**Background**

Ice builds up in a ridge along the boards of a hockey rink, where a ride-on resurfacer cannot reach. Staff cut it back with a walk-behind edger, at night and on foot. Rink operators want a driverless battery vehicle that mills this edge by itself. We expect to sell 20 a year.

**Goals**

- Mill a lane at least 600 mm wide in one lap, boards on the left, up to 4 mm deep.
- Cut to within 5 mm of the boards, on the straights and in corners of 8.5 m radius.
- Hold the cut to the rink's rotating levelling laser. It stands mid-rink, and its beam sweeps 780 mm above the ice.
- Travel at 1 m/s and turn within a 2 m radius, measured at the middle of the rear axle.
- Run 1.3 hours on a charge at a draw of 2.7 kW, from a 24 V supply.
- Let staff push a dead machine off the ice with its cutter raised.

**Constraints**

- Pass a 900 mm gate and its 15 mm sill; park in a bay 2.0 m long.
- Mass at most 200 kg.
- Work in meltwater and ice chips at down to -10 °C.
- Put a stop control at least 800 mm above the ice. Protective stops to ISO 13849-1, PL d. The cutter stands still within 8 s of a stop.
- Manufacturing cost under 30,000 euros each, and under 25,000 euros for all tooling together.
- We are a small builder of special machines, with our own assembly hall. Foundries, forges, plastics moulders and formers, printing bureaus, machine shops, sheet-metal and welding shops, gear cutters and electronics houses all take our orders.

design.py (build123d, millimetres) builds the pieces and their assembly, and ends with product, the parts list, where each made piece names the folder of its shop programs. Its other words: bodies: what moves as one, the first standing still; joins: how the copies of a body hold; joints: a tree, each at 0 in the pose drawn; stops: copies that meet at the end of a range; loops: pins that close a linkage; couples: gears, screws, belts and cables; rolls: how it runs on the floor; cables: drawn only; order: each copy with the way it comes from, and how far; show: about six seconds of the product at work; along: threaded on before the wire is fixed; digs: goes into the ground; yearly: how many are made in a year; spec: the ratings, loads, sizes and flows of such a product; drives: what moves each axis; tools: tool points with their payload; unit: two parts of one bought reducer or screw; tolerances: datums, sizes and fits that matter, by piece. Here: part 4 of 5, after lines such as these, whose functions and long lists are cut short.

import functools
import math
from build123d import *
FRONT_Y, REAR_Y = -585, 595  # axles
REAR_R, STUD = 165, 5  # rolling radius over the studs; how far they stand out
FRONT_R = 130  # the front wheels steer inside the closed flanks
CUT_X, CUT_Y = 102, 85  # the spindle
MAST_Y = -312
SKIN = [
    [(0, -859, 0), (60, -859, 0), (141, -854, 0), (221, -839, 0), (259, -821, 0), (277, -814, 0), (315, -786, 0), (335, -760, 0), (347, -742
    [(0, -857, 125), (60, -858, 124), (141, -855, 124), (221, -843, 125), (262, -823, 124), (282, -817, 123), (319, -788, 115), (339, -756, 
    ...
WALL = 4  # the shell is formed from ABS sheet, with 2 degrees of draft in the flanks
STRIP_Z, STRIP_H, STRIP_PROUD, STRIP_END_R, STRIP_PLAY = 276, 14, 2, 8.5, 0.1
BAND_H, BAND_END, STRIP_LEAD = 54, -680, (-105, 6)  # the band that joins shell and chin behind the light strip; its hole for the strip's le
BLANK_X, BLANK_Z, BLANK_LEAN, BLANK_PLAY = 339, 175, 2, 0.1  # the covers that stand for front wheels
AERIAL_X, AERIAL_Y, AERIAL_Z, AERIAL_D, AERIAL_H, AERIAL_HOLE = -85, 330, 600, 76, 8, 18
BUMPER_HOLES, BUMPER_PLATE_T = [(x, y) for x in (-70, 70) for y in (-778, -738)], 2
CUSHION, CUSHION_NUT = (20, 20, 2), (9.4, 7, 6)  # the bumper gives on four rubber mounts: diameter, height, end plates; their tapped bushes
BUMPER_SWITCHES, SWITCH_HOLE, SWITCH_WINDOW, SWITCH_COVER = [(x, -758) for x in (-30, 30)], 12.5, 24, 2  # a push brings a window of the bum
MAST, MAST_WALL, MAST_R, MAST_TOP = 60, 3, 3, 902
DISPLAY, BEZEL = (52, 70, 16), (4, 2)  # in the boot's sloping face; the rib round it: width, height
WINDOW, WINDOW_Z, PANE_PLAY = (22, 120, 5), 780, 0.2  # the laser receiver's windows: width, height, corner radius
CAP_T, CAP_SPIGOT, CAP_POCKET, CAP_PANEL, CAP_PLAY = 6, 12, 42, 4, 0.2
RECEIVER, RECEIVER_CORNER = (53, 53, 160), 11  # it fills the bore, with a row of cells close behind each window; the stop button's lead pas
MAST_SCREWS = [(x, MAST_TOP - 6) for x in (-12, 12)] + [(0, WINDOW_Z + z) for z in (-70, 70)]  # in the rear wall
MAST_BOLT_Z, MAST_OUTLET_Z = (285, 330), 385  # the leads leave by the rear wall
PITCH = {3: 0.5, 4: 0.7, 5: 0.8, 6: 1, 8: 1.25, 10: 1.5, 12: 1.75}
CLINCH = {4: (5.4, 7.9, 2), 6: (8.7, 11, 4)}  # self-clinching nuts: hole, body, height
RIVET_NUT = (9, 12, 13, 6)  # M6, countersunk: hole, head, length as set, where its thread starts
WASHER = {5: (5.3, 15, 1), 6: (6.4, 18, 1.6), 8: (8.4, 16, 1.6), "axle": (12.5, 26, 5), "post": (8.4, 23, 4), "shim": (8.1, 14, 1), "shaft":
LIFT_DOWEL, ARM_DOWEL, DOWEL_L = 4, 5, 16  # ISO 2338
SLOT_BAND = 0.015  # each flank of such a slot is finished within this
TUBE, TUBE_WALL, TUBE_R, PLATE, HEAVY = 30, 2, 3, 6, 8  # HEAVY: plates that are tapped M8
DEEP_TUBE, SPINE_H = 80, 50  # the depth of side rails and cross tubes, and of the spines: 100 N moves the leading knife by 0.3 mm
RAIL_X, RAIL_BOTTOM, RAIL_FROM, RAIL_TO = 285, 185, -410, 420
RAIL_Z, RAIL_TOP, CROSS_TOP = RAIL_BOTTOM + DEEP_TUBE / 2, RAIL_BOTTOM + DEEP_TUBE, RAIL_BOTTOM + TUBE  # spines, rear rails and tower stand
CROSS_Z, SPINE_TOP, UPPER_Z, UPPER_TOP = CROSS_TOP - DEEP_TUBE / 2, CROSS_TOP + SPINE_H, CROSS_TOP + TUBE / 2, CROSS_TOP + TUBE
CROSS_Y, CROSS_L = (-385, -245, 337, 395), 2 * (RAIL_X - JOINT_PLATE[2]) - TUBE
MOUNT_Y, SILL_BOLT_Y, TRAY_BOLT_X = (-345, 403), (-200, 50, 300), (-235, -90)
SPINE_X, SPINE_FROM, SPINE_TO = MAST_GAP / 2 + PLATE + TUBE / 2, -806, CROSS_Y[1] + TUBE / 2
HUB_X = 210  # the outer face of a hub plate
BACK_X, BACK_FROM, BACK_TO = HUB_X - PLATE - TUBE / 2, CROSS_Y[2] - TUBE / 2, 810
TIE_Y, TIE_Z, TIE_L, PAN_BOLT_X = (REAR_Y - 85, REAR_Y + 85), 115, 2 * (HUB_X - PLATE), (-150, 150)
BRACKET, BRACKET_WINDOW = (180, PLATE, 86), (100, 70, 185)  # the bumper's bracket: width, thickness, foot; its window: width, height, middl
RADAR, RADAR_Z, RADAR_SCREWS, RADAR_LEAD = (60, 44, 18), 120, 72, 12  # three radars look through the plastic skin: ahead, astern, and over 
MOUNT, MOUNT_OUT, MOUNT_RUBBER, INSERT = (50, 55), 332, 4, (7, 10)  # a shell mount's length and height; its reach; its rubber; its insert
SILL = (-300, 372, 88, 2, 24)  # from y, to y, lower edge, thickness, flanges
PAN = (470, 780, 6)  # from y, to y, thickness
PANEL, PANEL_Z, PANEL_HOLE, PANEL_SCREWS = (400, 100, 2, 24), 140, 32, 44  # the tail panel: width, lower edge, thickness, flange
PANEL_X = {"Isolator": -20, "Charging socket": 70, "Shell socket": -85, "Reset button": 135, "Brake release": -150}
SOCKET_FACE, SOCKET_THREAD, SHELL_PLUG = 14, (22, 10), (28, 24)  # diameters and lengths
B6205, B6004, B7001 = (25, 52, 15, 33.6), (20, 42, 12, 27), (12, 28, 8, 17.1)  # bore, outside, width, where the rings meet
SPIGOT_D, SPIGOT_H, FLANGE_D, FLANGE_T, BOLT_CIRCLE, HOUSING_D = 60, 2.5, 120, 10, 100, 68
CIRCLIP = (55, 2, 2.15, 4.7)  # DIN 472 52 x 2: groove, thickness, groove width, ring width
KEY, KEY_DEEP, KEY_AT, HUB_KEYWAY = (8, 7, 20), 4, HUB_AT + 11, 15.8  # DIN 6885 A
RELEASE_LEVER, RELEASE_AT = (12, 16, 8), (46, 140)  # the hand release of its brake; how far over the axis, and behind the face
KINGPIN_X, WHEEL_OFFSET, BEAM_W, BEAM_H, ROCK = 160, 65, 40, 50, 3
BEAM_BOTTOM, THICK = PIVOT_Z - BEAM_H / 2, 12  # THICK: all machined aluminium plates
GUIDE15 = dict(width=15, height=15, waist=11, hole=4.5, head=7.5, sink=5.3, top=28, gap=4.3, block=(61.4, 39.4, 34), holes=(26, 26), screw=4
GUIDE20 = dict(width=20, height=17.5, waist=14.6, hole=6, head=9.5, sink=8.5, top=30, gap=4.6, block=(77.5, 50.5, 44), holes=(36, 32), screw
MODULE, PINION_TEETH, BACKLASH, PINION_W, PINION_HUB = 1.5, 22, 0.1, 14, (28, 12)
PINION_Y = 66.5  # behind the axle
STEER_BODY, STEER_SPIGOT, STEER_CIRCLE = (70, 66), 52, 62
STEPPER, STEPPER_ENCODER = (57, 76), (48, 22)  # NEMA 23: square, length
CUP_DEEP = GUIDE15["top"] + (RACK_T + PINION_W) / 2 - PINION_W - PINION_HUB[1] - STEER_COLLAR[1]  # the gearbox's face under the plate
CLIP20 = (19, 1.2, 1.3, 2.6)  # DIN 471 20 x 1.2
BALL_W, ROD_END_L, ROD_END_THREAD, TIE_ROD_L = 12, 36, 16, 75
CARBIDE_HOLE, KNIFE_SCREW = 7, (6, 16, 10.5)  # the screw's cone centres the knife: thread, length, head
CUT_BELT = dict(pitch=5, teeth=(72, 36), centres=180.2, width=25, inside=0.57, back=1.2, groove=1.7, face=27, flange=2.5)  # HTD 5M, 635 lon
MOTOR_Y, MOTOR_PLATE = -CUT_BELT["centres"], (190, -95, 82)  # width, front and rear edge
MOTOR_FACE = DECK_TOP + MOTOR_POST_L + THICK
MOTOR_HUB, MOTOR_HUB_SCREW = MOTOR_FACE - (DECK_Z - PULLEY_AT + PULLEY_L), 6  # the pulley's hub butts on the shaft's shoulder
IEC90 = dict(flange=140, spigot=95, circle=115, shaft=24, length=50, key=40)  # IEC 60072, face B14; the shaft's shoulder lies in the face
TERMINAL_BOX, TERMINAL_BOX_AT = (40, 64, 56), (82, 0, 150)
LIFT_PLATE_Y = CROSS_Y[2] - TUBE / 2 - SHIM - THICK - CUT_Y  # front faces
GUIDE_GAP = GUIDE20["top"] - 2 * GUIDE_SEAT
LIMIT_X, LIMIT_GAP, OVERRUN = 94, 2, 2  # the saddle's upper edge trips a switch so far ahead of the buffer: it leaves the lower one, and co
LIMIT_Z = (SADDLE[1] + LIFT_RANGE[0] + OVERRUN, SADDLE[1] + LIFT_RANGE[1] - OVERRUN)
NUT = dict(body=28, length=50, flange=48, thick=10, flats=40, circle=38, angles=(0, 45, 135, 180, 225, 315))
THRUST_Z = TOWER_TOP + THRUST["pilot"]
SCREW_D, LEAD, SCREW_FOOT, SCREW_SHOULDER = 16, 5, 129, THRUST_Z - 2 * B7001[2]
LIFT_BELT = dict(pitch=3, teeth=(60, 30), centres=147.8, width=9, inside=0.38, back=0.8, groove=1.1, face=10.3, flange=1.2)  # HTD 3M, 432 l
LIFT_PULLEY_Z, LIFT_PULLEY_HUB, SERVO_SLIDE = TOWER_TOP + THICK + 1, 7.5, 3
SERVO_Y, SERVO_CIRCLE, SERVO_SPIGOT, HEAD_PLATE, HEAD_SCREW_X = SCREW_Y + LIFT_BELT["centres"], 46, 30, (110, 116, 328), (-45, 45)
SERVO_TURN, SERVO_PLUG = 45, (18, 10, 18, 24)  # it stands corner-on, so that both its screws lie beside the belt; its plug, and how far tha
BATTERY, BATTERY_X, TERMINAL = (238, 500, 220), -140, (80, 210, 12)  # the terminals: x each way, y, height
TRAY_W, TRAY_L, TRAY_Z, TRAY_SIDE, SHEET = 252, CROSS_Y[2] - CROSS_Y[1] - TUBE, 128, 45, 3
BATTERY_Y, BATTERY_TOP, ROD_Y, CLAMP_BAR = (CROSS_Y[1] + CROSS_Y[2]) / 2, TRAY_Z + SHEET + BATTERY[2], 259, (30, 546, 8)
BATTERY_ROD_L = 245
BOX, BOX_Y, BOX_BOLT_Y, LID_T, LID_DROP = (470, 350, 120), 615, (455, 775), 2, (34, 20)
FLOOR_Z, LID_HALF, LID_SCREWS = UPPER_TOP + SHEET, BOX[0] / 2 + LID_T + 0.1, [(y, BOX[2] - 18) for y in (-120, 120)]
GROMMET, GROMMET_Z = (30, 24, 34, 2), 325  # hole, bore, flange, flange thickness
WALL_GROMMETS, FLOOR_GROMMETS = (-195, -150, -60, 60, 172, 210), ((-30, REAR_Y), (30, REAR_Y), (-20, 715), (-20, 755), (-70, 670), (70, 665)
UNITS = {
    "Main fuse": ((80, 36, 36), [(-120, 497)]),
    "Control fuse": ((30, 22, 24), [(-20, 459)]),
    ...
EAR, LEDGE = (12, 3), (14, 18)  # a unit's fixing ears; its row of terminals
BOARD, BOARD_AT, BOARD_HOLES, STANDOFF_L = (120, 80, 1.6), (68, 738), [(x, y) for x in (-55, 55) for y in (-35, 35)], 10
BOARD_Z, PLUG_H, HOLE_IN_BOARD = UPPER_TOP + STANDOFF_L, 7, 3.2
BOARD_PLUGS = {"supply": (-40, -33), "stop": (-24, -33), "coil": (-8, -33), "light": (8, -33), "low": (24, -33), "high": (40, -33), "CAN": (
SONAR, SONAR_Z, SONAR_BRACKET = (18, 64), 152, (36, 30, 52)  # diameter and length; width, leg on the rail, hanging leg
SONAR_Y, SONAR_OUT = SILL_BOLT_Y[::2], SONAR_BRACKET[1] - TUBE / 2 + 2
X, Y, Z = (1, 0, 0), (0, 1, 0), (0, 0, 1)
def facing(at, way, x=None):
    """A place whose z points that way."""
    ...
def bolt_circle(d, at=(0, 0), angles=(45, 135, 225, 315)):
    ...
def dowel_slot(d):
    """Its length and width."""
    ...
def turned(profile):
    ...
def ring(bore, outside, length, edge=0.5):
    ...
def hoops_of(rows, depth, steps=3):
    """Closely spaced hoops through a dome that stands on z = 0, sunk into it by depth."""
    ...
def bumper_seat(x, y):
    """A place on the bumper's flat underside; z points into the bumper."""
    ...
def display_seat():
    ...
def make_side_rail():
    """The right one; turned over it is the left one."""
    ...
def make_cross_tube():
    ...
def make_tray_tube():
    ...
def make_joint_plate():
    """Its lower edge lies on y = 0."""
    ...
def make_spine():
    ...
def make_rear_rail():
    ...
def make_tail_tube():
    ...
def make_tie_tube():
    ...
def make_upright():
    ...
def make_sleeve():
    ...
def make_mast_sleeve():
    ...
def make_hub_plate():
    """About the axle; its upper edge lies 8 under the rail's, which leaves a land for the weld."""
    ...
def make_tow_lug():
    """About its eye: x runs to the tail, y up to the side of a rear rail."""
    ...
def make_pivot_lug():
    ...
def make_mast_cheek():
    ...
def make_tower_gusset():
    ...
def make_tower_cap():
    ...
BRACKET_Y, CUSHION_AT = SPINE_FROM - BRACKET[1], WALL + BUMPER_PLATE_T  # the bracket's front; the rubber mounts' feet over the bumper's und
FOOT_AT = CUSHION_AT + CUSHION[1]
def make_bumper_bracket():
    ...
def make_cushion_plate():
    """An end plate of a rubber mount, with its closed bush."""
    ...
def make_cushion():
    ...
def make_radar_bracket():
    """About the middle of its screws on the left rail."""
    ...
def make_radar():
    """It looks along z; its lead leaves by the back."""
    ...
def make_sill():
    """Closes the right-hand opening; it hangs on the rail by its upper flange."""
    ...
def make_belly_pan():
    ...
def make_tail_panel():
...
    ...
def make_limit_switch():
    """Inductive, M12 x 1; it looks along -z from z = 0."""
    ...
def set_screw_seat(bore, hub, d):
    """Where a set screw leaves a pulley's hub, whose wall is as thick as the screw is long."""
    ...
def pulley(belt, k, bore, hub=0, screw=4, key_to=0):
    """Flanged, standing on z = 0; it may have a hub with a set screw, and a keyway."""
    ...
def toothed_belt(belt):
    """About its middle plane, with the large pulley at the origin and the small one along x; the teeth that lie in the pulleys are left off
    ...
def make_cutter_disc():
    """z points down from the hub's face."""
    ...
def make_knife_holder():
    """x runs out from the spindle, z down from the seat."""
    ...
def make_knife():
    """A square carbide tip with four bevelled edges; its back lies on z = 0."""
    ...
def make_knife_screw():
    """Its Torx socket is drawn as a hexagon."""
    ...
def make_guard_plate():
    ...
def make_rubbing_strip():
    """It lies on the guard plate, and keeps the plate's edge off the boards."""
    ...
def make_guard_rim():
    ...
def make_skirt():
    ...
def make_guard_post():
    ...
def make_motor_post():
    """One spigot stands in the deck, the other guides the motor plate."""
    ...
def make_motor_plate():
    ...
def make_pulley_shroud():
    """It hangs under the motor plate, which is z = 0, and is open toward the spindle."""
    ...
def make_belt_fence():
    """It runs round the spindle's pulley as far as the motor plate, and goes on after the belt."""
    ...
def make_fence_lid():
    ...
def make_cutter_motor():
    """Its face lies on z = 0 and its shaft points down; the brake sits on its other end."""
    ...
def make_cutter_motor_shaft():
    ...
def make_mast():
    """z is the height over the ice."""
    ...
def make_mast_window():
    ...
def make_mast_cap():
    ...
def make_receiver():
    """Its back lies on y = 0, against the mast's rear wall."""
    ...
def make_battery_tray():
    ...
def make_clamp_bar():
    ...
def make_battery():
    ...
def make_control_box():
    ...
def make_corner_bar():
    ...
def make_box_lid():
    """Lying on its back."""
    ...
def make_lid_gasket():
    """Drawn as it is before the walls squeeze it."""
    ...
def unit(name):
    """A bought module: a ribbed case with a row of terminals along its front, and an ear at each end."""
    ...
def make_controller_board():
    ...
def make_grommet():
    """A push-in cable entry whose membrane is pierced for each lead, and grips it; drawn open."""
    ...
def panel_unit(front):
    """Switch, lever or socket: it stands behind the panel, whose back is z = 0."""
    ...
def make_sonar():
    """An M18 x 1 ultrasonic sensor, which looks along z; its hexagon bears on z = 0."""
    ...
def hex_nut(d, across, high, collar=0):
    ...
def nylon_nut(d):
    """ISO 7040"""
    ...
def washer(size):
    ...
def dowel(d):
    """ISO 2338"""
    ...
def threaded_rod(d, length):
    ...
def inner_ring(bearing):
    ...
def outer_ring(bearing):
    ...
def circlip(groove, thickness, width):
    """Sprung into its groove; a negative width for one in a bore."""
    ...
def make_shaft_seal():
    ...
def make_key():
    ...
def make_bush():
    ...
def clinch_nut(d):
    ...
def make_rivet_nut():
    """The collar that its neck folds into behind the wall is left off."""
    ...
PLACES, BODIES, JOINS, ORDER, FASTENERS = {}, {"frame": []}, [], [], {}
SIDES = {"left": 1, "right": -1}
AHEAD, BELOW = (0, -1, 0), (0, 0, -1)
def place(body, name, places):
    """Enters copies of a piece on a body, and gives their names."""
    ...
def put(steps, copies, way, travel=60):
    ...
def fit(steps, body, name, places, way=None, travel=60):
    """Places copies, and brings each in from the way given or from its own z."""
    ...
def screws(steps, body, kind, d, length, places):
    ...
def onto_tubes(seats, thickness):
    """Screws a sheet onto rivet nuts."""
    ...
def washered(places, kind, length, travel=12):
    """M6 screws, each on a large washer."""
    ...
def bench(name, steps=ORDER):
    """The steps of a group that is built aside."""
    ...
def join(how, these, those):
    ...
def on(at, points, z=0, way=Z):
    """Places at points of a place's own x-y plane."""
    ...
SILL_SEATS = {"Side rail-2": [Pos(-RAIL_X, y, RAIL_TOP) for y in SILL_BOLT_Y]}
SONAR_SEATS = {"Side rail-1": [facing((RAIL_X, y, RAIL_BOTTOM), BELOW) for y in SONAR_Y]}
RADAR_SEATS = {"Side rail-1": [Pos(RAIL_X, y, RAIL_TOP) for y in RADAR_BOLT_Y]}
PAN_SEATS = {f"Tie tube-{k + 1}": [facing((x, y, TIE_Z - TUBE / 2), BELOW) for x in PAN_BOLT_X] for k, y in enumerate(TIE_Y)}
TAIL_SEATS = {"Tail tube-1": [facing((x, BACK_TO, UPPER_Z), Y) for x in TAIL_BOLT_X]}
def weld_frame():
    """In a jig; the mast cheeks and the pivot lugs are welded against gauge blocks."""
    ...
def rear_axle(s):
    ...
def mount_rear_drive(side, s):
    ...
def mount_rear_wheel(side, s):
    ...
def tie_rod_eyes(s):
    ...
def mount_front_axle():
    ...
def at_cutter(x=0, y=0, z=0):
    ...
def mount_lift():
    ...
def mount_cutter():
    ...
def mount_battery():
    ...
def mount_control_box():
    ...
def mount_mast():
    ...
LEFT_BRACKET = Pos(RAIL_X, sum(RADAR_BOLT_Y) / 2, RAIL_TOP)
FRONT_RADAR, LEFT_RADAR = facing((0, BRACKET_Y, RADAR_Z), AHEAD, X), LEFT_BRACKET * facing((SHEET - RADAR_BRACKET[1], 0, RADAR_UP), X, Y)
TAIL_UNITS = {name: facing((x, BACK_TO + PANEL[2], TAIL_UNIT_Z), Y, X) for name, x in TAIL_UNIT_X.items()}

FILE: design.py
SWITCH_SEATS = [bumper_seat(*at) * Pos(0, 0, CUSHION_AT + LIMIT_GAP) for at in BUMPER_SWITCHES]


def by_its_ears(steps, name, at, sheet=None, thickness=0):
    """Screws a radar or the stop receiver on; a sheet gets clinch nuts for it."""
    ears = bolt_circle(RADAR_SCREWS, angles=(0, 180))
    if sheet:
        join("press", fit(steps, "frame", "Clinch nut M4", on(at, ears, -thickness, BELOW), travel=10), sheet)
    fit(steps, "frame", name, [at], travel=20)
    screws(steps, "frame", "Button screw", 4, 10, on(at, ears, EAR[1] + 1))

def mount_panels():
    pan, sill = Pos(0, REAR_Y, TIE_Z - TUBE / 2 - PAN[2]), Pos(-RAIL_X, 0, RAIL_TOP)
    fit(ORDER, "frame", "Belly pan", [pan], BELOW, 20)
    fit(ORDER, "frame", "Large washer", [at * Pos(0, 0, PAN[2]) for places in PAN_SEATS.values() for at in places], travel=10)
    onto_tubes(PAN_SEATS, PAN[2] + WASHER[6][2])
    fit(ORDER, "frame", "Sill", [sill], (-1, 0, 0))
    onto_tubes(SILL_SEATS, SILL[3])
    fit(ORDER, "frame", "Sonar bracket", [Pos(RAIL_X, y, RAIL_BOTTOM) for y in SONAR_Y], X)
    onto_tubes(SONAR_SEATS, SHEET)
    seats = [facing((RAIL_X + SONAR_OUT - SHEET, y, SONAR_Z), X) for y in SONAR_Y]
    fit(ORDER, "frame", "Sonar", seats, (-1, 0, 0), 16)
    fit(ORDER, "frame", "Sonar nut", [at * Pos(0, 0, SHEET) for at in seats], travel=15)

    aside, fittings = bench("tail panel"), [facing((x, BACK_TO, PANEL_Z), Y, X) for x in PANEL_X.values()]
    panel = fit(aside, "frame", "Tail panel", [Pos(0, BACK_TO, 0)])
    for name, at in TAIL_UNITS.items():
        by_its_ears(aside, name, at, panel, PANEL[2])
    for name, at in zip(PANEL_X, fittings):
        fit(aside, "frame", name, [at], AHEAD, 40)
        screws(aside, "frame", "Button screw", 4, 10, on(at, bolt_circle(PANEL_SCREWS, angles=(0, 180)), PANEL[2]))
    put(ORDER, ["@tail panel"], Y)
    onto_tubes(TAIL_SEATS, PANEL[2])

    bracket = fit(ORDER, "frame", "Radar bracket", [LEFT_BRACKET])
    onto_tubes(RADAR_SEATS, SHEET)
    by_its_ears(ORDER, "Radar", LEFT_RADAR, bracket, SHEET)
    by_its_ears(ORDER, "Radar", FRONT_RADAR)

    fit(ORDER, "frame", "Bumper switch", SWITCH_SEATS, travel=30)
    fit(ORDER, "frame", "Thin nut M12", [bumper_seat(*at) * Pos(0, 0, FOOT_AT + BRACKET[1]) for at in BUMPER_SWITCHES], travel=40)
    fit(ORDER, "frame", "Thin nut M12", [bumper_seat(*at) * facing((0, 0, FOOT_AT), BELOW) for at in BUMPER_SWITCHES], travel=25)
    feet = [bumper_seat(*at) * Pos(0, 0, CUSHION_AT) for at in BUMPER_HOLES]
    for at in feet:
        put(ORDER, place("frame", "Cushion", [at]) + place("frame", "Cushion plate", [at, at * facing((0, 0, CUSHION[1]), BELOW)]), BELOW, 20)
    washered([at * Pos(0, 0, CUSHION[1] + BRACKET[1]) for at in feet], "Button screw", 12)


def mount_body():
    steps, seats = bench("body"), [Pos(s * RAIL_X, y, RAIL_TOP) for y in MOUNT_Y for s in (1, -1)]
    shell = fit(steps, "frame", "Shell", [Location()])
    for name, seat, s in zip(("Front left mount", "Front right mount", "Rear left mount", "Rear right mount"), seats, (1, -1, 1, -1)):
        mount = fit(steps, "frame", name, [Location()], (-s, 0, 0))
        join("glue", mount, shell)
        join("press", fit(steps, "frame", "Insert", [seat * Pos(0, 0, MOUNT_RUBBER + INSERT[1])], BELOW, 15), mount)  # melted in with a hot tip
        join("glue", fit(steps, "frame", "Mount rubber", [seat], BELOW, 10), mount)
    band, chin = fit(steps, "frame", "Nose band", [Location()], BELOW), fit(steps, "frame", "Chin", [Location()], AHEAD, 300)
    straps = fit(steps, "frame", "Left strap", [Location()], (-1, 0, 0), 20) + fit(steps, "frame", "Right strap", [Location()], X, 20)
    join("glue", fit(steps, "frame", "Light strip", [Location()], AHEAD, 300), band)  # by its adhesive back
    blanks = fit(steps, "frame", "Wheel blank", [Pos(s * BLANK_X, FRONT_Y, BLANK_Z) * Rot(0, s * (90 - BLANK_LEAN), 0) for s in (1, -1)], travel=30)
    boot = fit(steps, "frame", "Mast boot", [Location()])
    join("glue", band + straps + chin + blanks + boot + fit(steps, "frame", "Aerial", [Location()]), shell)
    join("glue", band + straps + blanks, chin)
    join("glue", fit(steps, "frame", "Display", [display_seat()], travel=20), boot)
    put(ORDER, ["@body"], Z, 950)
    for pair, travel in ((seats[:2], RAIL_BOTTOM), (seats[2:], 60)):  # the front pair lies behind the skin's low edge
        washered([seat * facing((0, 0, -DEEP_TUBE), BELOW) for seat in pair], "Cap screw", 100, travel)  # hand tight, onto the rubbers
    fit(ORDER, "frame", "Shell plug", [facing((PANEL_X["Shell socket"], BACK_TO + SOCKET_FACE, PANEL_Z), Y)], travel=12)
    aside = bench("bumper")
    join("glue", fit(aside, "frame", "Bumper", [Location()]), fit(aside, "frame", "Bumper plate", [Location()], Y, 120))
    put(ORDER, ["@bumper"], AHEAD, 230)
    washered([bumper_seat(*at) * Rot(180, 0, 0) for at in BUMPER_HOLES], "Button screw", 12)


weld_frame()
for side, s in SIDES.items():
    mount_rear_drive(side, s)
mount_front_axle()
mount_lift()
mount_panels()
mount_cutter()
mount_battery()
mount_control_box()
mount_mast()
mount_body()
for side, s in SIDES.items():
    mount_rear_wheel(side, s)


def every(name, piece):
    return [at * piece for at in PLACES[name]]


# ================================================================ harness
BEND = 3.4  # a bend's radius, in diameters


def cable(d, colour, corners, first="frame"):
    """A cable from corner to corner, with round bends; its start is on the body given."""
    points = [Vector(c) for c in corners]
    ways = [(b - a).normalized() for a, b in zip(points, points[1:])]
    through = [[first, points[0], ways[0]]]
    for corner, before, after in zip(points[1:], ways, ways[1:]):
        reach = BEND * d * math.tan(math.radians(before.get_angle(after)) / 2)
        through += [["frame", corner - before * reach, before], ["frame", corner + after * reach, after]]
    through.append(["frame", points[-1], ways[-1]])
    if first != "frame":  # a free loop takes up the movement
        del through[1:3]
    return {"d": d, "finish": f"{colour} rubber", "through": [[body, tuple(at), tuple(way)] for body, at, way in through]}


def terminal(name, along, copy=0, row=0):
    """A place on a unit's ledge of terminals; row is -1 or 1 where two stand behind each other."""
    (_, width, _), places = UNITS[name]
    return places[copy][0] + along, places[copy][1] + (LEDGE[0] - width) / 2 + row * LEDGE[0] / 4, FLOOR_Z + LEDGE[1]


def safety(number):
    """One of the safety controller's sixteen terminals."""
    return terminal("Safety controller", 8.5 * (number // 2 - 3.5), row=number % 2 * 2 - 1)


def plug(name):
    return BOARD_AT[0] + BOARD_PLUGS[name][0], BOARD_AT[1] + BOARD_PLUGS[name][1], BOARD_Z + BOARD[2] + PLUG_H


def down_to(end, z):
    return [(*end[:2], z), end]


def link(start, end, z):
    """Up from one terminal, across at a height, and down to another."""
    return down_to(start, z)[::-1] + down_to(end, z)


def through_wall(grommet, dx, dz, end, inside=40, outside=30, height=None):
    """In by a grommet of the box's front wall, straight on for a while, and up or down to its height over a terminal."""
    x, y, z = WALL_GROMMETS[grommet] + dx, BOX_Y - BOX[1] / 2, GROMMET_Z + dz
    return [(x, y - outside, z)] + ([(x, y + inside, z)] if inside else []) + down_to(end, height or z)


def from_tail(x, z, grommet, dx, end, height, back=55, past=()):
    """From a fitting of the tail panel up through the box's floor."""
    face, (gx, gy) = BACK_TO - 40, FLOOR_GROMMETS[grommet]
    rise = [(x, face - back, z)] + ([(gx + dx, gy, z + 55)] if x != gx + dx else [])
    return [(x, face, z), *rise, (gx + dx, gy, height), *[(*at, height) for at in past], *down_to(end, height)]


def to_safety(start, dx, dy, number, height):
    """From the tail panel, up through the box's floor to the safety controller."""
    (x, y, z), (gx, gy) = start, FLOOR_GROMMETS[5]
    return [start, (x, BACK_TO - 70, z), (gx + dx, gy + dy, z), (gx + dx, gy + dy, height), *down_to(safety(number), height)]


def along_rail(inward, up, front):
    """Tied along the right-hand rail's upper edge, so that the battery lifts out past it."""
    return [(TUBE / 2 - RAIL_X + inward, y, RAIL_TOP + up) for y in (front, CROSS_Y[2])]


def bowden(s):
    """From the panel's lever to the hand release of a wheel's brake."""
    x, z, lever = PANEL_X["Brake release"] + 8 * s, REAR_R + RELEASE_AT[0], s * (HUB_X - PLATE - RELEASE_AT[1])
    return [(x, BACK_TO - 40, PANEL_Z + 15), (x, BACK_TO - 90, PANEL_Z + 15), (lever, REAR_Y + 40, z), (lever, REAR_Y + RELEASE_LEVER[0] / 2, z)]


def under_shell(column, front, dx):
    """Clipped under the shell along one line of its skin, from that y over the roof and down to the shell's plug."""
    line = [row[column] for row in hoops_of(SKIN, WALL + 7)][::2]
    x, y = PANEL_X["Shell socket"] + dx, BACK_TO + SOCKET_FACE + SHELL_PLUG[1] / 2
    return [p for p in line if p.Y > front and p.Z > STRIP_Z + 30] + [(x, y, PANEL_Z + 90), (x, y, PANEL_Z + math.sqrt((SHELL_PLUG[0] / 2) ** 2 - dx ** 2))]


def battery_pole(s):
    x, y, z = BATTERY_X + s * TERMINAL[0], BATTERY_Y + TERMINAL[1] + 18, BATTERY_TOP + 11
    return [(x, y, z), (x, y + 40, z)]


def from_cutter_motor(dx, dz, x):
    """Out of the terminal box, and in an arch over the lift."""
    start = Vector(CUT_X + dx, CUT_Y + MOTOR_Y + TERMINAL_BOX[1] / 2, MOTOR_FACE + dz) + TERMINAL_BOX_AT
    return [start, start + (0, 150, 0), (x, 250, 480 + dz), (x, 385 + dz, 480 + dz)]


def down_mast(dx, dy, start_z, above=()):
    """Down the bore, out by the rear wall, and across to the right."""
    y = CROSS_Y[1] + 2 * dx
    return [*above, (dx, MAST_Y + dy, start_z), (dx, MAST_Y + dy, MAST_OUTLET_Z), (dx, y, MAST_OUTLET_Z), (-100, y, RAIL_TOP + 30)]


def past_receiver():
    """From the stop button's contacts into a front corner of the bore, and down past the receiver."""
    corner, top = MAST / 2 - MAST_WALL - 3.2, MAST_TOP + CAP_T - 38
    return [(-10, MAST_Y - 10, top), (-corner, MAST_Y - corner, top), (-corner, MAST_Y - corner, WINDOW_Z - RECEIVER[2] / 2 - 20)]


def along_spine(start, out):
    """Up between the spines, and along the top of the right-hand one."""
    (x, y, _), z = start[-1], SPINE_TOP + 3
    return [*start, (x, y, z + 20), (-SPINE_X - out, y + 90, z), (-SPINE_X - out, RAIL_FROM - 20, z), (-100 - out, RAIL_FROM + 20 - out, z)]


def from_left_radar():
    x, y, z = LEFT_RADAR.position
    return [(x, y, z), (x - 25, y, z), (x - 25, CROSS_Y[3], z)]


def from_servo():
    start = (at_cutter(0, SERVO_Y, GROMMET_Z) * Rot(0, 0, SERVO_TURN) * Pos(0, SERVO_PLUG[3] + SERVO_PLUG[1] / 2)).position
    return [start, (WALL_GROMMETS[3], start.Y + start.X - WALL_GROMMETS[3], GROMMET_Z)]


def from_sonar(y, x, rise):
    back = RAIL_X + SONAR_OUT - SHEET + 14 - SONAR[1]
    return [(back, y, SONAR_Z), (x, y, SONAR_Z), (x, y, CROSS_TOP + rise), (x, 380, CROSS_TOP + rise)]


def from_limit(z, y):
    back = CUT_Y + LIFT_PLATE_Y - GUIDE_GAP + LIMIT_GAP + 58
    return [(CUT_X + LIMIT_X, back, z), (CUT_X + LIMIT_X, y, z)]


DISPLAY_BACK = (display_seat() * Pos(0, 10, -DISPLAY[2])).position
STEERING_PLUG = (0, FRONT_Y + PINION_Y + 24, BEAM_BOTTOM - THICK - CUP_DEEP + STEER_BODY[1] + STEPPER[1] + STEPPER_ENCODER[1] / 2)
SWITCH_ENDS = [(at * Pos(0, 0, 58)).position for at in SWITCH_SEATS]
CABLES = [
    # battery, fuse, isolator, contactor and bus in 35 mm2, the spindle drive in 25 mm2
    cable(11, "red", battery_pole(-1) + through_wall(1, 0, 0, terminal("Main fuse", -30), 0)),
    cable(11, "red", from_tail(PANEL_X["Isolator"] - 6, PANEL_Z, 2, -6, terminal("Main fuse", 30), 340)),
    cable(11, "red", from_tail(PANEL_X["Isolator"] + 6, PANEL_Z, 2, 6, terminal("Contactor", -21), 357)),
    cable(11, "red", link(terminal("Contactor", 21, row=-1), terminal("Bus block", 8), 338)),
    cable(11, "black", battery_pole(1) + through_wall(2, 0, 0, terminal("Bus block", -48), 25, height=310)),
    cable(10, "red", link(terminal("Bus block", 20), terminal("Spindle drive", -66), 332)),
    cable(10, "black", link(terminal("Bus block", 32), terminal("Spindle drive", -52), 345)),
    # charging socket, in 6 mm2
    cable(6, "red", from_tail(PANEL_X["Charging socket"] - 5, PANEL_Z, 3, -5, terminal("Charge relay", 10), 352, 35)),
    cable(6, "red", link(terminal("Charge relay", -10), terminal("Main fuse", -18, row=1), 292)),
    cable(6, "black", from_tail(PANEL_X["Charging socket"] + 5, PANEL_Z, 3, 5, terminal("Bus block", -22), 292, 35, [(4, 710)])),
    # the servo drives' supplies, 2 x 2.5 mm2
    cable(7, "grey", link(terminal("Bus block", 51), terminal("Servo drive", -42, 0), 295)),
    cable(7, "grey", link(terminal("Bus block", -38), terminal("Servo drive", 42, 1), 312)),
    cable(7, "grey", link(terminal("Bus block", 42), terminal("Servo drive", -42, 2), 305)),
    cable(7, "grey", link(terminal("Bus block", -30), terminal("Servo drive", 42, 3), 314)),
    # control supply, taken ahead of the contactor
    cable(3, "red", link(terminal("Contactor", -11), terminal("Control fuse", -9), 286)),
    cable(3, "red", link(terminal("Control fuse", 9), terminal("Converter", -14), 352)),
    cable(3, "black", link(terminal("Bus block", -4), terminal("Converter", -4), 285)),
    cable(5, "grey", link(terminal("Converter", -26), terminal("Computer", 50), 290)),
    cable(5, "grey", link(terminal("Converter", 26), plug("supply"), 298)),
    cable(4, "grey", link(plug("coil"), terminal("Contactor", 10), 344)),
    # CAN, from unit to unit
    cable(4, "purple", link(plug("CAN"), terminal("Computer", 42), 305)),
    cable(4, "purple", link(terminal("Computer", -50), terminal("Servo drive", -42, 3), 295)),
    cable(4, "purple", link(terminal("Servo drive", -34, 3), terminal("Servo drive", -42, 1), 295)),
    cable(4, "purple", link(terminal("Servo drive", -34, 1), terminal("Servo drive", 34, 2), 348)),
    cable(4, "purple", link(terminal("Servo drive", 42, 2), terminal("Servo drive", 42, 0), 295)),
    cable(4, "purple", link(terminal("Servo drive", 20, 0), terminal("Spindle drive", 0), 320)),
    # motors: power, encoder and brake share one sheath, except at the cutter
    cable(8, "orange", link((*FLOOR_GROMMETS[0], REAR_R + 46), terminal("Servo drive", 0, 1), 302)),
    cable(8, "orange", link((*FLOOR_GROMMETS[1], REAR_R + 46), terminal("Servo drive", 0, 0), 296)),
    cable(8, "orange", from_servo() + through_wall(3, 0, 0, terminal("Servo drive", -15, 2), 40, height=325)[1:]),
    cable(8, "black", [STEERING_PLUG, (0, -450, STEERING_PLUG[2]), (-100, -350, RAIL_TOP + 25), *along_rail(5.5, 4, -280), *through_wall(0, 3, -6, terminal("Servo drive", 0, 3), 20, 40, height=348)], "beam"),
    *[cable(9, "orange", from_cutter_motor(dx, dz, WALL_GROMMETS[4] + dx) + through_wall(4, dx, dz, terminal("Spindle drive", 45 + 2 * dx), 0, 55 - dz), "carriage") for dx, dz in ((-5.5, -3), (5.5, -3), (0, 6))],
    cable(5, "grey", from_cutter_motor(14, 14, WALL_GROMMETS[5] - 5) + through_wall(5, -5, 5, terminal("Spindle drive", 71), 0, 41), "carriage"),
    # into the safety controller: its supply, stop button, radars, bumper switches in series, stop receiver, reset button, charging pilot, and the contactor's mirror contact
    cable(5, "grey", link(terminal("Converter", 16), safety(0), 284)),
    cable(5, "yellow", down_mast(-4, -8, WINDOW_Z - 2 * RECEIVER[2], past_receiver()) + along_rail(5.5, 14, CROSS_Y[1] - 8) + through_wall(0, 1, 1, safety(1), 160, 40, height=328)),
    cable(4, "yellow", along_spine([FRONT_RADAR.position, FRONT_RADAR.position + (0, 30, 0)], -4) + along_rail(-2, 5, -290) + through_wall(0, -8, -1, safety(2), 80, 40, height=284)),
    cable(4, "yellow", from_left_radar() + through_wall(5, 6, 1, safety(14), 60, 20, height=326)),
    cable(4, "yellow", to_safety(TAIL_UNITS["Radar"].position, -5, -5, 3, 300)),
    cable(4, "yellow", link(tuple(SWITCH_ENDS[1]), tuple(SWITCH_ENDS[0] + (2, 0, 0)), 135)),
    cable(4, "yellow", along_spine([SWITCH_ENDS[0] - (2, 0, 0)], 4) + along_rail(-2, 10, -298) + through_wall(0, -7, 4, safety(4), 100, 40, height=326)),
    cable(4, "yellow", to_safety(TAIL_UNITS["Stop receiver"].position, -5, 5, 5, 310)),
    cable(4, "yellow", to_safety((PANEL_X["Reset button"], BACK_TO - 40, PANEL_Z), 5, -5, 6, 282)),
    cable(4, "yellow", to_safety((PANEL_X["Charging socket"], BACK_TO - 40, PANEL_Z + 15), 5, 5, 7, 315)),
    cable(4, "yellow", link(terminal("Contactor", 1), safety(8), 322)),
    # out of it: to the board and the charge relay, and torque off and brake supply from drive to drive
    cable(4, "yellow", link(safety(9), plug("stop"), 346)),
    cable(4, "yellow", link(safety(10), terminal("Charge relay", 0), 338)),
    cable(5, "yellow", link(safety(11), terminal("Servo drive", 20, 2), 348)),
    cable(5, "yellow", link(terminal("Servo drive", 10, 2), terminal("Servo drive", 30, 0), 288)),
    cable(5, "yellow", link(terminal("Servo drive", 10, 0), terminal("Spindle drive", 12), 314)),
    cable(5, "yellow", link(safety(12), terminal("Servo drive", 20, 3), 362)),
    cable(5, "yellow", link(terminal("Servo drive", -20, 3), terminal("Servo drive", -20, 1), 288)),
    # Bowden cables that free the wheels of a dead robot
    *[cable(5, "black", bowden(s)) for s in (1, -1)],
    # sensors
    cable(5, "black", down_mast(4, -2, WINDOW_Z - RECEIVER[2] / 2) + along_rail(7, 23, CROSS_Y[1] + 8) + through_wall(0, -1, 8, terminal("Computer", 30), 170, 40, height=338)),
    cable(4, "grey", from_sonar(SONAR_Y[0], 230, 5) + through_wall(5, 5, -5, terminal("Computer", -10), 200, 40, height=308)),
    cable(4, "grey", from_sonar(SONAR_Y[1], 224, 10) + through_wall(5, -1, -5, terminal("Computer", -22), 120, 40, height=296)),
    cable(4, "grey", from_limit(LIMIT_Z[0], 380) + through_wall(5, -6, -2, plug("low"), 100, 30, height=350)),
    cable(4, "grey", from_limit(LIMIT_Z[1], 360) + through_wall(5, 2, 5, plug("high"), 190, 25, height=338)),
    # light strip, display and aerial: to the shell's plug, and from its socket into the box
    cable(4, "white", [(STRIP_LEAD[0], -918, STRIP_Z), (STRIP_LEAD[0], -885, STRIP_Z), *under_shell(25, -860, -6)]),
    cable(4, "grey", [DISPLAY_BACK, DISPLAY_BACK + (0, 30, -40), (0, DISPLAY_BACK.Y + 30, 390), (-55, -350, 390), (-60, -330, 460), *under_shell(27, -290, 6)]),
    cable(3, "black", [(AERIAL_X, AERIAL_Y, AERIAL_Z + 1), (AERIAL_X, AERIAL_Y, AERIAL_Z - 25), *under_shell(26, AERIAL_Y + 40, 0)]),
    cable(4, "white", from_tail(PANEL_X["Shell socket"] + 6, PANEL_Z, 4, 6, plug("light"), 308)),
    cable(4, "grey", from_tail(PANEL_X["Shell socket"], PANEL_Z, 4, 0, terminal("Computer", 20), 328)),
    cable(3, "black", from_tail(PANEL_X["Shell socket"] - 6, PANEL_Z, 4, -6, terminal("Computer", 10), 290)),
]


# ================================================================ product
STAINLESS, BAR, ALLOY, SHEET_ALLOY, RED = "stainless steel 304", "stainless steel 303", "aluminium 6061-T6", "aluminium 5052-H32", "#7a0f22 paint"
MADE = [  # material, finish, pieces
    (STAINLESS, "stainless steel", ["Side rail", "Cross tube", "Tray tube", "Spine", "Rear rail", "Tail tube", "Tie tube", "Upright", "Sleeve", "Mast sleeve", "Hub plate", "Pivot lug", "Mast cheek", "Tower gusset", "Tower cap",
                                    "Joint plate", "Tow lug", "Bumper bracket", "Bumper plate", "Steering arm", "Knife holder", "Hub"]),
    (BAR, "stainless steel", ["Half shaft", "Spindle", "Inner spacer", "Inner sleeve", "Stop post", "Pivot pin", "Knuckle", "Stub axle", "Wheel spacer", "Thrust housing", "Shaft washer", "Axle washer"]),
    ("alloy steel 42CrMo4", "zinc steel", ["Rack", "Pinion"]),
    (ALLOY, "aluminium", ["Bearing housing", "Outer spacer", "Outer sleeve", "Rear rim", "Front beam", "Steering plate", "Gearbox cup", "Lift plate", "Head plate", "Cutter disc", "Guard plate", "Guard post",
                          "Motor post", "Clamp bar", "Corner bar"]),
    (ALLOY, "black paint", ["Saddle", "Deck", "Gusset", "Motor plate", "Mast", "Mast cap"]),
    (SHEET_ALLOY, "aluminium", ["Battery tray", "Control box", "Box lid", "Sonar bracket", "Radar bracket", "Guard rim"]),
    (SHEET_ALLOY, "black paint", ["Sill", "Tail panel", "Fence lid"]),
    ("ABS", RED, ["Shell", "Chin", "Wheel blank", "Wheel cover"]),
    ("ABS", "black plastic", ["Bumper", "Nose band"]),
    ("ASA", "black plastic", ["Mast boot", "Front left mount", "Front right mount", "Rear left mount", "Rear right mount", "Left strap", "Right strap"]),
    ("PETG", "black plastic", ["Belt hood", "Belt fence", "Pulley shroud"]),
    ("HDPE", "black plastic", ["Belly pan"]),
    ("HDPE", "white plastic", ["Rubbing strip"]),
    ("rubber EPDM", "black rubber", ["Skirt", "Mount rubber"]),
    ("acrylic", "#301014 plastic", ["Mast window"]),
    ("FR4", "green", ["Controller board"]),
]


def thread(d, places, length, male=False, pitch=None):
    """Threads that run from their places along -z."""
    places = [at if isinstance(at, Location) else Pos(at) for at in places]
    return [{"male": male, "d": d, "pitch": pitch or PITCH[d], "from": tuple(at.position), "to": tuple((at * Pos(0, 0, -length)).position)} for at in places]


def bought(name, material, finish, grams, *threads, **more):
    return {"bought": name, "material": material, "finish": finish, "grams": grams, **({"threads": sum(threads, [])} if threads else {}), **more}


def standard(name):
    return {"bought": name, "finish": "stainless steel"}


def guide(size, sizes, rail_grams, block_grams):
    name = f"stainless profile rail guide, size {size}, rail {sizes['length']} long, sealed blocks"
    return {f"Guide rail {size}": bought(name, "stainless steel", "bright steel", rail_grams),
            f"Guide block {size}": bought(name, "stainless steel", "grey steel", block_grams, thread(sizes["screw"], [(x, y, sizes["top"]) for x, y in block_holes(sizes)], sizes["deep"]))}


def hub_screw(bore, hub=LIFT_PULLEY_HUB, d=4):
    return thread(d, [set_screw_seat(bore, hub, d)], d + 2)


WHEEL_MOTOR = "brushless gear motor 24 V 250 W, planetary gearbox 40:1, encoder, spring-applied brake with hand release"
STEERING_MOTOR = "closed-loop stepper motor NEMA 23, 24 V 4 A 1.9 N m, planetary gearbox 70 mm 20:1 with reinforced output bearings for 2.8 kN, absolute encoder"
LIFT_MOTOR = "servo motor 24 V 100 W 3000 rpm, encoder, holding brake"
CUTTER_MOTOR = "brushless motor 24 V 2 kW 2500 rpm, IEC 90 face B14, Hall sensors, spring-applied brake 8 N m, IP65"
BALL_SCREW = "ball screw and nut 16 x 5, thread 257 long, 13.5 kN"
STOP_BUTTON = "latching emergency stop button for a 22.3 mm hole, 40 mm mushroom, 2 NC, IP65"
ROD_END = "stainless rod end, female M8, bore 8, ISO 12240-4 series K"
FRONT_WHEEL = "wheel 260 x 70, aluminium centre, studded rubber tyre, seats for two bearings 6004"
THRUST_BEARING = "angular contact ball bearing 7001, 12 x 28 x 8, sealed"
RUBBER_MOUNT = "rubber buffer mount 20 x 20 M6, two tapped holes"
PANEL_THREADS = thread(4, [(x, y, 0) for x, y in bolt_circle(PANEL_SCREWS, angles=(0, 180))], 10)
BOUGHT = {
    **FASTENERS,
    **{f"Nut M{d}": standard(f"ISO7040 M{d}") for d in (6, 8, 12)},
    "Washer M8": standard("ISO7089 M8"),
    **{f"Dowel {d}x{DOWEL_L}": standard(f"ISO2338 {d}x{DOWEL_L}") for d in (LIFT_DOWEL, ARM_DOWEL)},
    "Post washer": bought("thick washer DIN 6340 M8, 23 x 4", "stainless steel", "stainless steel", 11.3),
    "Shim ring": bought("shim ring 8 x 14 x 1, stainless steel, DIN 988", "stainless steel", "stainless steel", 0.8),
    "Cushion": bought(RUBBER_MOUNT, "rubber", "black rubber", 5.6, flexible=True),
    "Cushion plate": bought(RUBBER_MOUNT, "steel", "zinc steel", 5.8, thread(6, [facing((0, 0, 0), BELOW)], CUSHION_NUT[2])),
    "Lid gasket": bought("self-adhesive closed-cell EPDM foam tape 10 x 4", "foam", "black rubber", 10),
    **{f"{ring} ring {size}": {"bought": f"BEARING {size}"} for ring in ("Inner", "Outer") for size in (6205, 6004)},
    "Thin nut M8": standard("ISO4035 M8"), "Thin nut M12": standard("ISO4035 M12x1"), "Tie rod": standard(f"ROD M8x{TIE_ROD_L}"), "Battery rod": standard(f"ROD M6x{BATTERY_ROD_L}"),
    **{f"Clinch nut M{d}": {"bought": f"CLINCH M{d}"} for d in CLINCH}, "Standoff": {"bought": f"STANDOFF M3x{STANDOFF_L}"}, "Insert": {"bought": f"INSERT M6x{INSERT[1]}"},
    "Skirt washer": bought("large washer ISO7093 M5, 15 x 1", "stainless steel", "stainless steel", 1.2),
    "Rivet nut": bought("blind rivet nut M6, countersunk head, sheet 1.5-3.5, stainless", "stainless steel", "stainless steel", 4, thread(6, [(0, 0, -RIVET_NUT[3])], RIVET_NUT[2] - RIVET_NUT[3])),
    "Preload spring": bought("disc spring for ball bearings 51.5 x 35.5 x 0.6, 1.5 high when free, 135 N", "spring steel", "blackened steel", 5, flexible=True),
    "Lock washer": bought("wedge-locking washer pair for M10, 10.7 x 16.6 x 2.5", "stainless steel", "stainless steel", 2.3),
    "Large washer": bought("large washer ISO7093 M6, 18 x 1.6", "stainless steel", "stainless steel", 2.8),
    "Key": bought("round-ended parallel key DIN 6885 A, 8 x 7 x 20", "steel", "bright steel", 8),
    "Bore circlip": bought("bore circlip DIN 472 52 x 2, groove 55 x 2.15", "spring steel", "blackened steel", 9),
    "Kingpin circlip": bought("stainless shaft circlip DIN 471 for 20, 1.2 thick", "spring steel", "blackened steel", 1.3),
    "Shaft seal": bought("radial shaft seal 32 x 47 x 7, NBR", "rubber NBR", "black rubber", 10),
    "Bush": bought("flanged plain bush 20 x 23 x 16.5, flange 30, plastic", "acetal (POM)", "grey plastic", 3),
    "Inner ring 7001": bought(THRUST_BEARING, "bearing steel", "bright steel", 7), "Outer ring 7001": bought(THRUST_BEARING, "bearing steel", "bright steel", 14),
    "Wheel motor": bought(WHEEL_MOTOR, "aluminium", "black paint", 4550, thread(8, [(x, y, 0) for x, y in bolt_circle(BOLT_CIRCLE)], 14)),
    "Wheel motor shaft": bought(WHEEL_MOTOR, "steel", "bright steel", 140),
    "Rear tyre": bought("studded rubber tyre band 330 x 75, bore 236", "rubber", "black rubber", 3000),
    "Front rim": bought(FRONT_WHEEL, "aluminium", "aluminium", 1050), "Front tyre": bought(FRONT_WHEEL, "rubber", "black rubber", 1850),
    "Steering motor": bought(STEERING_MOTOR, "aluminium", "black paint", 2600, thread(5, [facing((x, y, 0), BELOW) for x, y in bolt_circle(STEER_CIRCLE)], 12)),
    "Steering motor shaft": bought(STEERING_MOTOR, "steel", "bright steel", 95),
    "Rod end": bought(ROD_END, "stainless steel", "stainless steel", 33, thread(8, [facing((ROD_END_L, 0, 0), X)], ROD_END_THREAD)), "Rod end ball": bought(ROD_END, "bearing steel", "chrome", 10),
    **guide(15, GUIDE15, 197, 180), **guide(20, GUIDE20, 575, 300),
    "Ball screw": bought(BALL_SCREW, "bearing steel", "bright steel", 430, thread(SCREW_D, [(0, 0, 0)], SCREW_SHOULDER - SCREW_FOOT, True, LEAD),
                         thread(12, [(0, 0, LIFT_PULLEY_Z - SCREW_SHOULDER)], LIFT_PULLEY_Z - THRUST_Z + 1, True, 1)),
    "Ball nut": bought(BALL_SCREW, "bearing steel", "grey steel", 220, thread(SCREW_D, [(0, 0, NUT["length"])], NUT["length"], pitch=LEAD)),
    "Bearing nut": bought("slotted bearing lock nut M12 x 1, self-locking", "steel", "blackened steel", 15, thread(12, [(0, 0, 9)], 9, pitch=1)),
    "Lift motor": bought(LIFT_MOTOR, "aluminium", "black paint", 780, thread(4, [(x, y, 0) for x, y in SERVO_THREADS], 10)), "Lift motor shaft": bought(LIFT_MOTOR, "steel", "bright steel", 16),
    "Screw pulley": bought("timing pulley HTD 3M, 60 teeth, 9 mm belt, bore 10", "aluminium", "aluminium", 99, hub_screw(10)),
    "Servo pulley": bought("timing pulley HTD 3M, 30 teeth, 9 mm belt, bore 8", "aluminium", "aluminium", 24, hub_screw(8)),
    "Lift belt": bought("timing belt HTD 3M, 9 wide, endless, 432 long, 144 teeth", "rubber", "black rubber", 10, flexible=True),
    "Buffer": bought("polyurethane buffer sleeve 28 x 20 x 18, 90 Shore A", "TPU", "#c8641e plastic", 6.5),
    "Limit switch": bought("inductive proximity switch M12 x 1, 24 V, PNP, flush, 4 mm on all metals", "brass", "nickel", 30, thread(12, [(0, 0, 52)], 49, True, 1)),
    "Bumper switch": bought("inductive safety sensor M12 x 1, 24 V, two outputs, PL d, 4 mm, IP67", "brass", "nickel", 30, thread(12, [(0, 0, 52)], 49, True, 1)),
    "Cutter motor": bought(CUTTER_MOTOR, "aluminium", "black paint", 12500, thread(8, [facing((x, y, 0), BELOW) for x, y in bolt_circle(IEC90["circle"])], 16)),
    "Cutter motor shaft": bought(CUTTER_MOTOR, "steel", "bright steel", 300),
    "Spindle pulley": bought("timing pulley HTD 5M, 72 teeth, 25 mm belt, bore 25 with keyway", "aluminium", "aluminium", 800),
    "Motor pulley": bought("timing pulley HTD 5M, 36 teeth, 25 mm belt, bore 24 with keyway, hub with set screw", "aluminium", "aluminium", 205, hub_screw(IEC90["shaft"], MOTOR_HUB, MOTOR_HUB_SCREW)),
    "Cutter belt": bought("timing belt HTD 5M, 25 wide, endless, 635 long, 127 teeth", "rubber", "black rubber", 60, flexible=True),
    "Knife": bought("reversible carbide knife 21 x 21 x 5.5, four edges, countersunk hole", "tungsten carbide", "grey steel", 22),
    "Knife screw": bought("screw for carbide knives M6 x 16, countersunk head 10.5, Torx", "steel", "blackened steel", 4, thread(KNIFE_SCREW[0], [(0, 0, -3)], KNIFE_SCREW[1] - 3, True)),
    "Battery": bought("lithium iron phosphate battery 24 V 150 Ah, 200 A, 400 A for 10 s, with protection board and thermistors", "ABS", "dark grey plastic", 33000),
    "Main fuse": bought("two-way fuse holder 32 V 300 A, with slow fuses 200 A and 40 A", "PA6", "black plastic", 150),
    "Control fuse": bought("blade fuse 10 A 32 V in its holder", "PA6", "black plastic", 20),
    "Charge relay": bought("relay 24 V 70 A, normally open, coil 24 V 0.1 A", "PA6", "black plastic", 40),
    "Contactor": bought("contactor 24 V 300 A, breaks 2000 A, coil 24 V 0.35 A, with mirror contact and switched precharge", "PA6", "black plastic", 450),
    "Spindle drive": bought("brushless motor drive 24 V 100 A, 200 A peak, CAN, two-channel safe torque off, brake output with a supply of its own", "aluminium", "black paint", 900),
    "Bus block": bought("two-pole distribution block 300 A, with branch fuses", "PA6", "black plastic", 260),
    "Servo drive": bought("servo drive 24 V 15 A, 30 A peak, CAN, encoder input, two-channel safe torque off, brake output with a supply of its own", "aluminium", "blue paint", 220),
    "Safety controller": bought("safety controller 24 V, PL e, two-channel inputs with test pulses, monitored reset, contactor monitoring, safe outputs 4 A", "PA6", "yellow plastic", 300),
    "Converter": bought("DC converter 24 V to 12 V, 5 A, short-circuit proof", "aluminium", "aluminium", 140),
    "Computer": bought("fanless navigation computer 12 V 20 W with radio, inertial sensor and CAN", "aluminium", "dark grey paint", 450),
    "Grommet": bought("rubber membrane grommet, hole 30, bore 24, for 3 mm sheet", "rubber EPDM", "black rubber", 4),
    "Isolator": bought("battery isolator switch 48 V 300 A, IP66, covered terminals", "PA6", "red plastic", 180, PANEL_THREADS),
    "Charging socket": bought("charging socket 24 V 50 A, two poles and a pilot contact, keyed, IP67, with its cap", "PA6", "black plastic", 110, PANEL_THREADS),
    "Reset button": bought("panel push button 24 V, 1 NO, lit, IP67", "PA6", "blue plastic", 60, PANEL_THREADS),
    "Brake release": bought("latching panel lever for two Bowden cables", "aluminium", "black paint", 160, PANEL_THREADS),
    "Stop receiver": bought("receiver of a hand-held radio emergency stop, 24 V 2 W, two channels, PL d, IP67", "PC", "yellow plastic", 90),
    "Shell socket": bought("panel socket M22 x 1, 8 poles 30 V 2 A and one coaxial contact, keyed, IP67", "PA6", "black plastic", 70, PANEL_THREADS, thread(SOCKET_THREAD[0], [(0, 0, SOCKET_FACE)], SOCKET_THREAD[1], pitch=1)),
    "Shell plug": bought("angled plug M22 x 1, 8 poles 30 V 2 A and one coaxial contact, keyed, IP67", "PA6", "black plastic", 30, thread(SOCKET_THREAD[0], [(0, 0, 0)], SOCKET_THREAD[1] - 1, True, 1)),
    "Sonar": bought("ultrasonic distance sensor M18 x 1, 12 V, IP67", "brass", "nickel", 55, thread(SONAR[0], [(0, 0, 14)], 14, True, 1)),
    "Sonar nut": bought("thin panel nut M18x1, hexagon 24, 4 thick, brass", "brass", "nickel", 8, thread(SONAR[0], [(0, 0, 4)], 4, pitch=1)),
    "Laser receiver": bought("proportional all-round laser receiver 12 V 2 W, 120 mm windows, CAN", "PC", "black plastic", 480, thread(3, [facing((x, 0, z - WINDOW_Z), Y) for x, z in MAST_SCREWS[2:]], 8)),
    "Stop button": bought(STOP_BUTTON, "PA6", "black plastic", 14, thread(22, [(0, 0, -0.5)], 12.5, True, 1.5)), "Stop mushroom": bought(STOP_BUTTON, "PA6", "#d81e1e plastic", 14),
    "Stop nut": bought(STOP_BUTTON, "PA6", "black plastic", 4, thread(22, [(0, 0, 6)], 6, pitch=1.5)), "Stop contacts": bought(STOP_BUTTON, "PA6", "grey plastic", 28),
    "Radar": bought("safety radar sensor 24 V 2 W, 9 m, two channels, PL d, IP67", "PC", "black plastic", 90),
    "Display": bought("status display 12 V 1 W, IP67", "PC", "black plastic", 70),
    "Aerial": bought("flat adhesive radio aerial 2.4 GHz, 76 across", "ABS", "black plastic", 45),
    "Light strip": bought("white LED strip 24 V 12 W in a PVC jacket, 14 x 6, self-adhesive, IP67", "PVC", "white plastic", 105),
}
STEER_RATIO = math.radians(MODULE * PINION_TEETH / 2)  # mm of rack a degree of the pinion


def joint(name, kind, on, moves, at, axis, span=None, **more):
    return {"name": name, "type": kind, "on": on, "moves": moves, "at": tuple(at), "axis": axis, **({"range": span} if span else {}), **more}

def side_joints(side, s):
    return [
        joint(f"{side} wheel", "hinge", "frame", f"{side} wheel", rear_axle(s).position, X),
        joint(f"{side} kingpin", "hinge", "beam", f"{side} knuckle", (s * KINGPIN_X, FRONT_Y, FRONT_R), Z),
        joint(f"{side} tie rod", "hinge", "rack", f"{side} tie rod", tie_rod_eyes(s)[0], Z),
        joint(f"{side} front wheel", "hinge", f"{side} knuckle", f"{side} front wheel", (s * (KINGPIN_X + WHEEL_OFFSET), FRONT_Y, FRONT_R), X),
    ]


def slot_flanks(at, d):
    return {"features": [{"at": (at[0], at[1] + s * dowel_slot(d)[1] / 2, DOWEL_L / 4), "place": SLOT_BAND} for s in (1, -1)]}


def drive(name, motor, copy, rated, peak, speed, brake):
    return {"joint": name, "by": [f"{motor}-{copy}", f"{motor} shaft-{copy}"], "rated": rated, "peak": peak, "speed": speed, "brake": brake}


if __name__ == "__main__":
    assembly = Compound(children=[
        *every("Cross tube", make_cross_tube()),  # Cross tube
        *every("Side rail", make_side_rail()),  # Side rail
        *every("Tray tube", make_tray_tube()),  # Tray tube
        *every("Joint plate", make_joint_plate()),  # Joint plate
        *every("Spine", make_spine()),  # Spine
        *every("Pivot lug", make_pivot_lug()),  # Pivot lug
        *every("Bumper bracket", make_bumper_bracket()),  # Bumper bracket
        *every("Mast cheek", make_mast_cheek()),  # Mast cheek
        *every("Rear rail", make_rear_rail()),  # Rear rail
        *every("Hub plate", make_hub_plate()),  # Hub plate
        *every("Tow lug", make_tow_lug()),  # Tow lug
        *every("Upright", make_upright()),  # Upright
        *every("Sleeve", make_sleeve()),  # Sleeve
        *every("Tail tube", make_tail_tube()),  # Tail tube
        *every("Tie tube", make_tie_tube()),  # Tie tube
        *every("Tower cap", make_tower_cap()),  # Tower cap
        *every("Tower gusset", make_tower_gusset()),  # Tower gusset
        *every("Rivet nut", make_rivet_nut()),  # Rivet nut
        *every("Wheel motor", make_wheel_motor()),  # Wheel motor
        *every("Wheel motor shaft", make_wheel_motor_shaft()),  # Wheel motor shaft
        *every("Bearing housing", make_bearing_housing()),  # Bearing housing
        *every("Inner ring 6205", inner_ring(B6205)),  # Inner ring 6205
        *every("Outer ring 6205", outer_ring(B6205)),  # Outer ring 6205
        *every("Outer spacer", make_outer_spacer()),  # Outer spacer
        *every("Inner spacer", make_inner_spacer()),  # Inner spacer
        *every("Bore circlip", circlip(CIRCLIP[0], CIRCLIP[1], -CIRCLIP[3])),  # Bore circlip
        *every("Half shaft", make_half_shaft()),  # Half shaft
        *every("Shaft seal", make_shaft_seal()),  # Shaft seal
        *every("Key", make_key()),  # Key
        *every("Hub", make_hub()),  # Hub
        *every("Shaft washer", make_shaft_washer()),  # Shaft washer
        *every("Lock washer", washer("lock")),  # Lock washer
        *every("Front beam", make_front_beam()),  # Front beam
        *every("Bush", make_bush()),  # Bush
        *every("Steering plate", make_steering_plate()),  # Steering plate
        *every("Gearbox cup", make_gearbox_cup()),  # Gearbox cup
        *every("Guide rail 15", guide_rail(GUIDE15)),  # Guide rail 15
        *every("Guide block 15", guide_block(GUIDE15)),  # Guide block 15
        *every("Steering motor", make_steering_motor()),  # Steering motor
        *every("Steering motor shaft", make_steering_motor_shaft()),  # Steering motor shaft
        *every("Pinion", make_pinion()),  # Pinion
        *every("Rack", make_rack()),  # Rack
        *every("Knuckle", make_knuckle()),  # Knuckle
        *every("Stub axle", make_stub_axle()),  # Stub axle
        *every("Axle washer", make_axle_washer()),  # Axle washer
        *every("Nut M12", nylon_nut(12)),  # Nut M12
        *every("Steering arm", make_steering_arm()),  # Steering arm
        *every("Dowel 5x16", dowel(ARM_DOWEL)),  # Dowel 5x16
        *every("Kingpin circlip", circlip(CLIP20[0], CLIP20[1], CLIP20[3])),  # Kingpin circlip
        *every("Front rim", make_front_rim()),  # Front rim
        *every("Front tyre", make_front_tyre()),  # Front tyre
        *every("Inner ring 6004", inner_ring(B6004)),  # Inner ring 6004
        *every("Outer ring 6004", outer_ring(B6004)),  # Outer ring 6004
        *every("Wheel spacer", make_wheel_spacer()),  # Wheel spacer
        *every("Tie rod", threaded_rod(8, TIE_ROD_L)),  # Tie rod
        *every("Thin nut M8", hex_nut(8, 13, 4)),  # Thin nut M8
        *every("Rod end", make_rod_end()),  # Rod end
        *every("Rod end ball", make_rod_end_ball()),  # Rod end ball
        *every("Washer M8", washer(8)),  # Washer M8
        *every("Pivot pin", make_pivot_pin()),  # Pivot pin
        *every("Lift plate", make_lift_plate()),  # Lift plate
        *every("Dowel 4x16", dowel(LIFT_DOWEL)),  # Dowel 4x16
        *every("Shim ring", washer("shim")),  # Shim ring
        *every("Guide rail 20", guide_rail(GUIDE20)),  # Guide rail 20
        *every("Guide block 20", guide_block(GUIDE20)),  # Guide block 20
        *every("Stop post", make_stop_post()),  # Stop post
        *every("Buffer", make_buffer()),  # Buffer
        *every("Deck", make_deck()),  # Deck
        *every("Gusset", make_gusset()),  # Gusset
        *every("Saddle", make_saddle()),  # Saddle
        *every("Ball screw", make_ball_screw()),  # Ball screw
        *every("Ball nut", make_ball_nut()),  # Ball nut
        *every("Thrust housing", make_thrust_housing()),  # Thrust housing
        *every("Inner ring 7001", inner_ring(B7001)),  # Inner ring 7001
        *every("Outer ring 7001", outer_ring(B7001)),  # Outer ring 7001
        *every("Bearing nut", make_lock_nut()),  # Bearing nut
        *every("Head plate", make_head_plate()),  # Head plate
        *every("Lift motor", make_lift_motor()),  # Lift motor
        *every("Lift motor shaft", make_lift_motor_shaft()),  # Lift motor shaft
        *every("Screw pulley", pulley(LIFT_BELT, 0, 10, hub=LIFT_PULLEY_HUB)),  # Screw pulley
        *every("Servo pulley", pulley(LIFT_BELT, 1, 8, hub=LIFT_PULLEY_HUB)),  # Servo pulley
        *every("Lift belt", toothed_belt(LIFT_BELT)),  # Lift belt
        *every("Belt hood", make_belt_hood()),  # Belt hood
        *every("Limit switch", make_limit_switch()),  # Limit switch
        *every("Thin nut M12", hex_nut(12, 18, 6)),  # Thin nut M12
        *every("Belly pan", make_belly_pan()),  # Belly pan
        *every("Large washer", washer(6)),  # Large washer
        *every("Sill", make_sill()),  # Sill
        *every("Sonar bracket", make_sonar_bracket()),  # Sonar bracket
        *every("Sonar", make_sonar()),  # Sonar
        *every("Sonar nut", hex_nut(SONAR[0], 24, 4)),  # Sonar nut
        *every("Tail panel", make_tail_panel()),  # Tail panel
        *every("Isolator", panel_unit("handle")),  # Isolator
        *every("Charging socket", panel_unit("cap")),  # Charging socket
        *every("Shell socket", panel_unit("socket")),  # Shell socket
        *every("Reset button", panel_unit("button")),  # Reset button
        *every("Brake release", panel_unit("handle")),  # Brake release
        *every("Stop receiver", make_radar()),  # Stop receiver
        *every("Radar bracket", make_radar_bracket()),  # Radar bracket
        *every("Radar", make_radar()),  # Radar
        *every("Bumper switch", make_limit_switch()),  # Bumper switch
        *every("Cushion", make_cushion()),  # Cushion
        *every("Cushion plate", make_cushion_plate()),  # Cushion plate
        *every("Outer sleeve", make_outer_sleeve()),  # Outer sleeve
        *every("Inner sleeve", make_inner_sleeve()),  # Inner sleeve
        *every("Preload spring", make_preload_spring()),  # Preload spring
        *every("Spindle", make_spindle()),  # Spindle
        *every("Spindle pulley", pulley(CUT_BELT, 0, B6205[0], key_to=HUB_KEYWAY)),  # Spindle pulley
        *every("Cutter motor", make_cutter_motor()),  # Cutter motor
        *every("Cutter motor shaft", make_cutter_motor_shaft()),  # Cutter motor shaft
        *every("Motor plate", make_motor_plate()),  # Motor plate
        *every("Motor pulley", pulley(CUT_BELT, 1, IEC90["shaft"], MOTOR_HUB, MOTOR_HUB_SCREW, HUB_KEYWAY - 0.5)),  # Motor pulley
        *every("Motor post", make_motor_post()),  # Motor post
        *every("Post washer", washer("post")),  # Post washer
        *every("Pulley shroud", make_pulley_shroud()),  # Pulley shroud
        *every("Belt fence", make_belt_fence()),  # Belt fence
        *every("Cutter belt", toothed_belt(CUT_BELT)),  # Cutter belt
        *every("Fence lid", make_fence_lid()),  # Fence lid
        *every("Guard plate", make_guard_plate()),  # Guard plate
        *every("Guard rim", make_guard_rim()),  # Guard rim
        *every("Skirt", make_skirt()),  # Skirt
        *every("Skirt washer", washer(5)),  # Skirt washer
        *every("Guard post", make_guard_post()),  # Guard post
        *every("Rubbing strip", make_rubbing_strip()),  # Rubbing strip
        *every("Cutter disc", make_cutter_disc()),  # Cutter disc
        *every("Knife holder", make_knife_holder()),  # Knife holder
        *every("Knife", make_knife()),  # Knife
        *every("Knife screw", make_knife_screw()),  # Knife screw
        *every("Battery tray", make_battery_tray()),  # Battery tray
        *every("Clinch nut M6", clinch_nut(6)),  # Clinch nut M6
        *every("Battery", make_battery()),  # Battery
        *every("Battery rod", threaded_rod(6, BATTERY_ROD_L)),  # Battery rod
        *every("Clamp bar", make_clamp_bar()),  # Clamp bar
        *every("Nut M6", nylon_nut(6)),  # Nut M6
        *every("Control box", make_control_box()),  # Control box
        *every("Corner bar", make_corner_bar()),  # Corner bar
        *every("Standoff", turned(ring(3, 4.2, STANDOFF_L, 0))),  # Standoff
        *every("Clinch nut M4", clinch_nut(4)),  # Clinch nut M4
        *every("Grommet", make_grommet()),  # Grommet
        *every("Main fuse", unit("Main fuse")),  # Main fuse
        *every("Control fuse", unit("Control fuse")),  # Control fuse
        *every("Charge relay", unit("Charge relay")),  # Charge relay
        *every("Contactor", unit("Contactor")),  # Contactor
        *every("Spindle drive", unit("Spindle drive")),  # Spindle drive
        *every("Bus block", unit("Bus block")),  # Bus block
        *every("Servo drive", unit("Servo drive")),  # Servo drive
        *every("Converter", unit("Converter")),  # Converter
        *every("Computer", unit("Computer")),  # Computer
        *every("Safety controller", unit("Safety controller")),  # Safety controller
        *every("Controller board", make_controller_board()),  # Controller board
        *every("Box lid", make_box_lid()),  # Box lid
        *every("Lid gasket", make_lid_gasket()),  # Lid gasket
        *every("Mast", make_mast()),  # Mast
        *every("Mast window", make_mast_window()),  # Mast window
        *every("Mast sleeve", make_mast_sleeve()),  # Mast sleeve
        *every("Laser receiver", make_receiver()),  # Laser receiver
        *every("Mast cap", make_mast_cap()),  # Mast cap
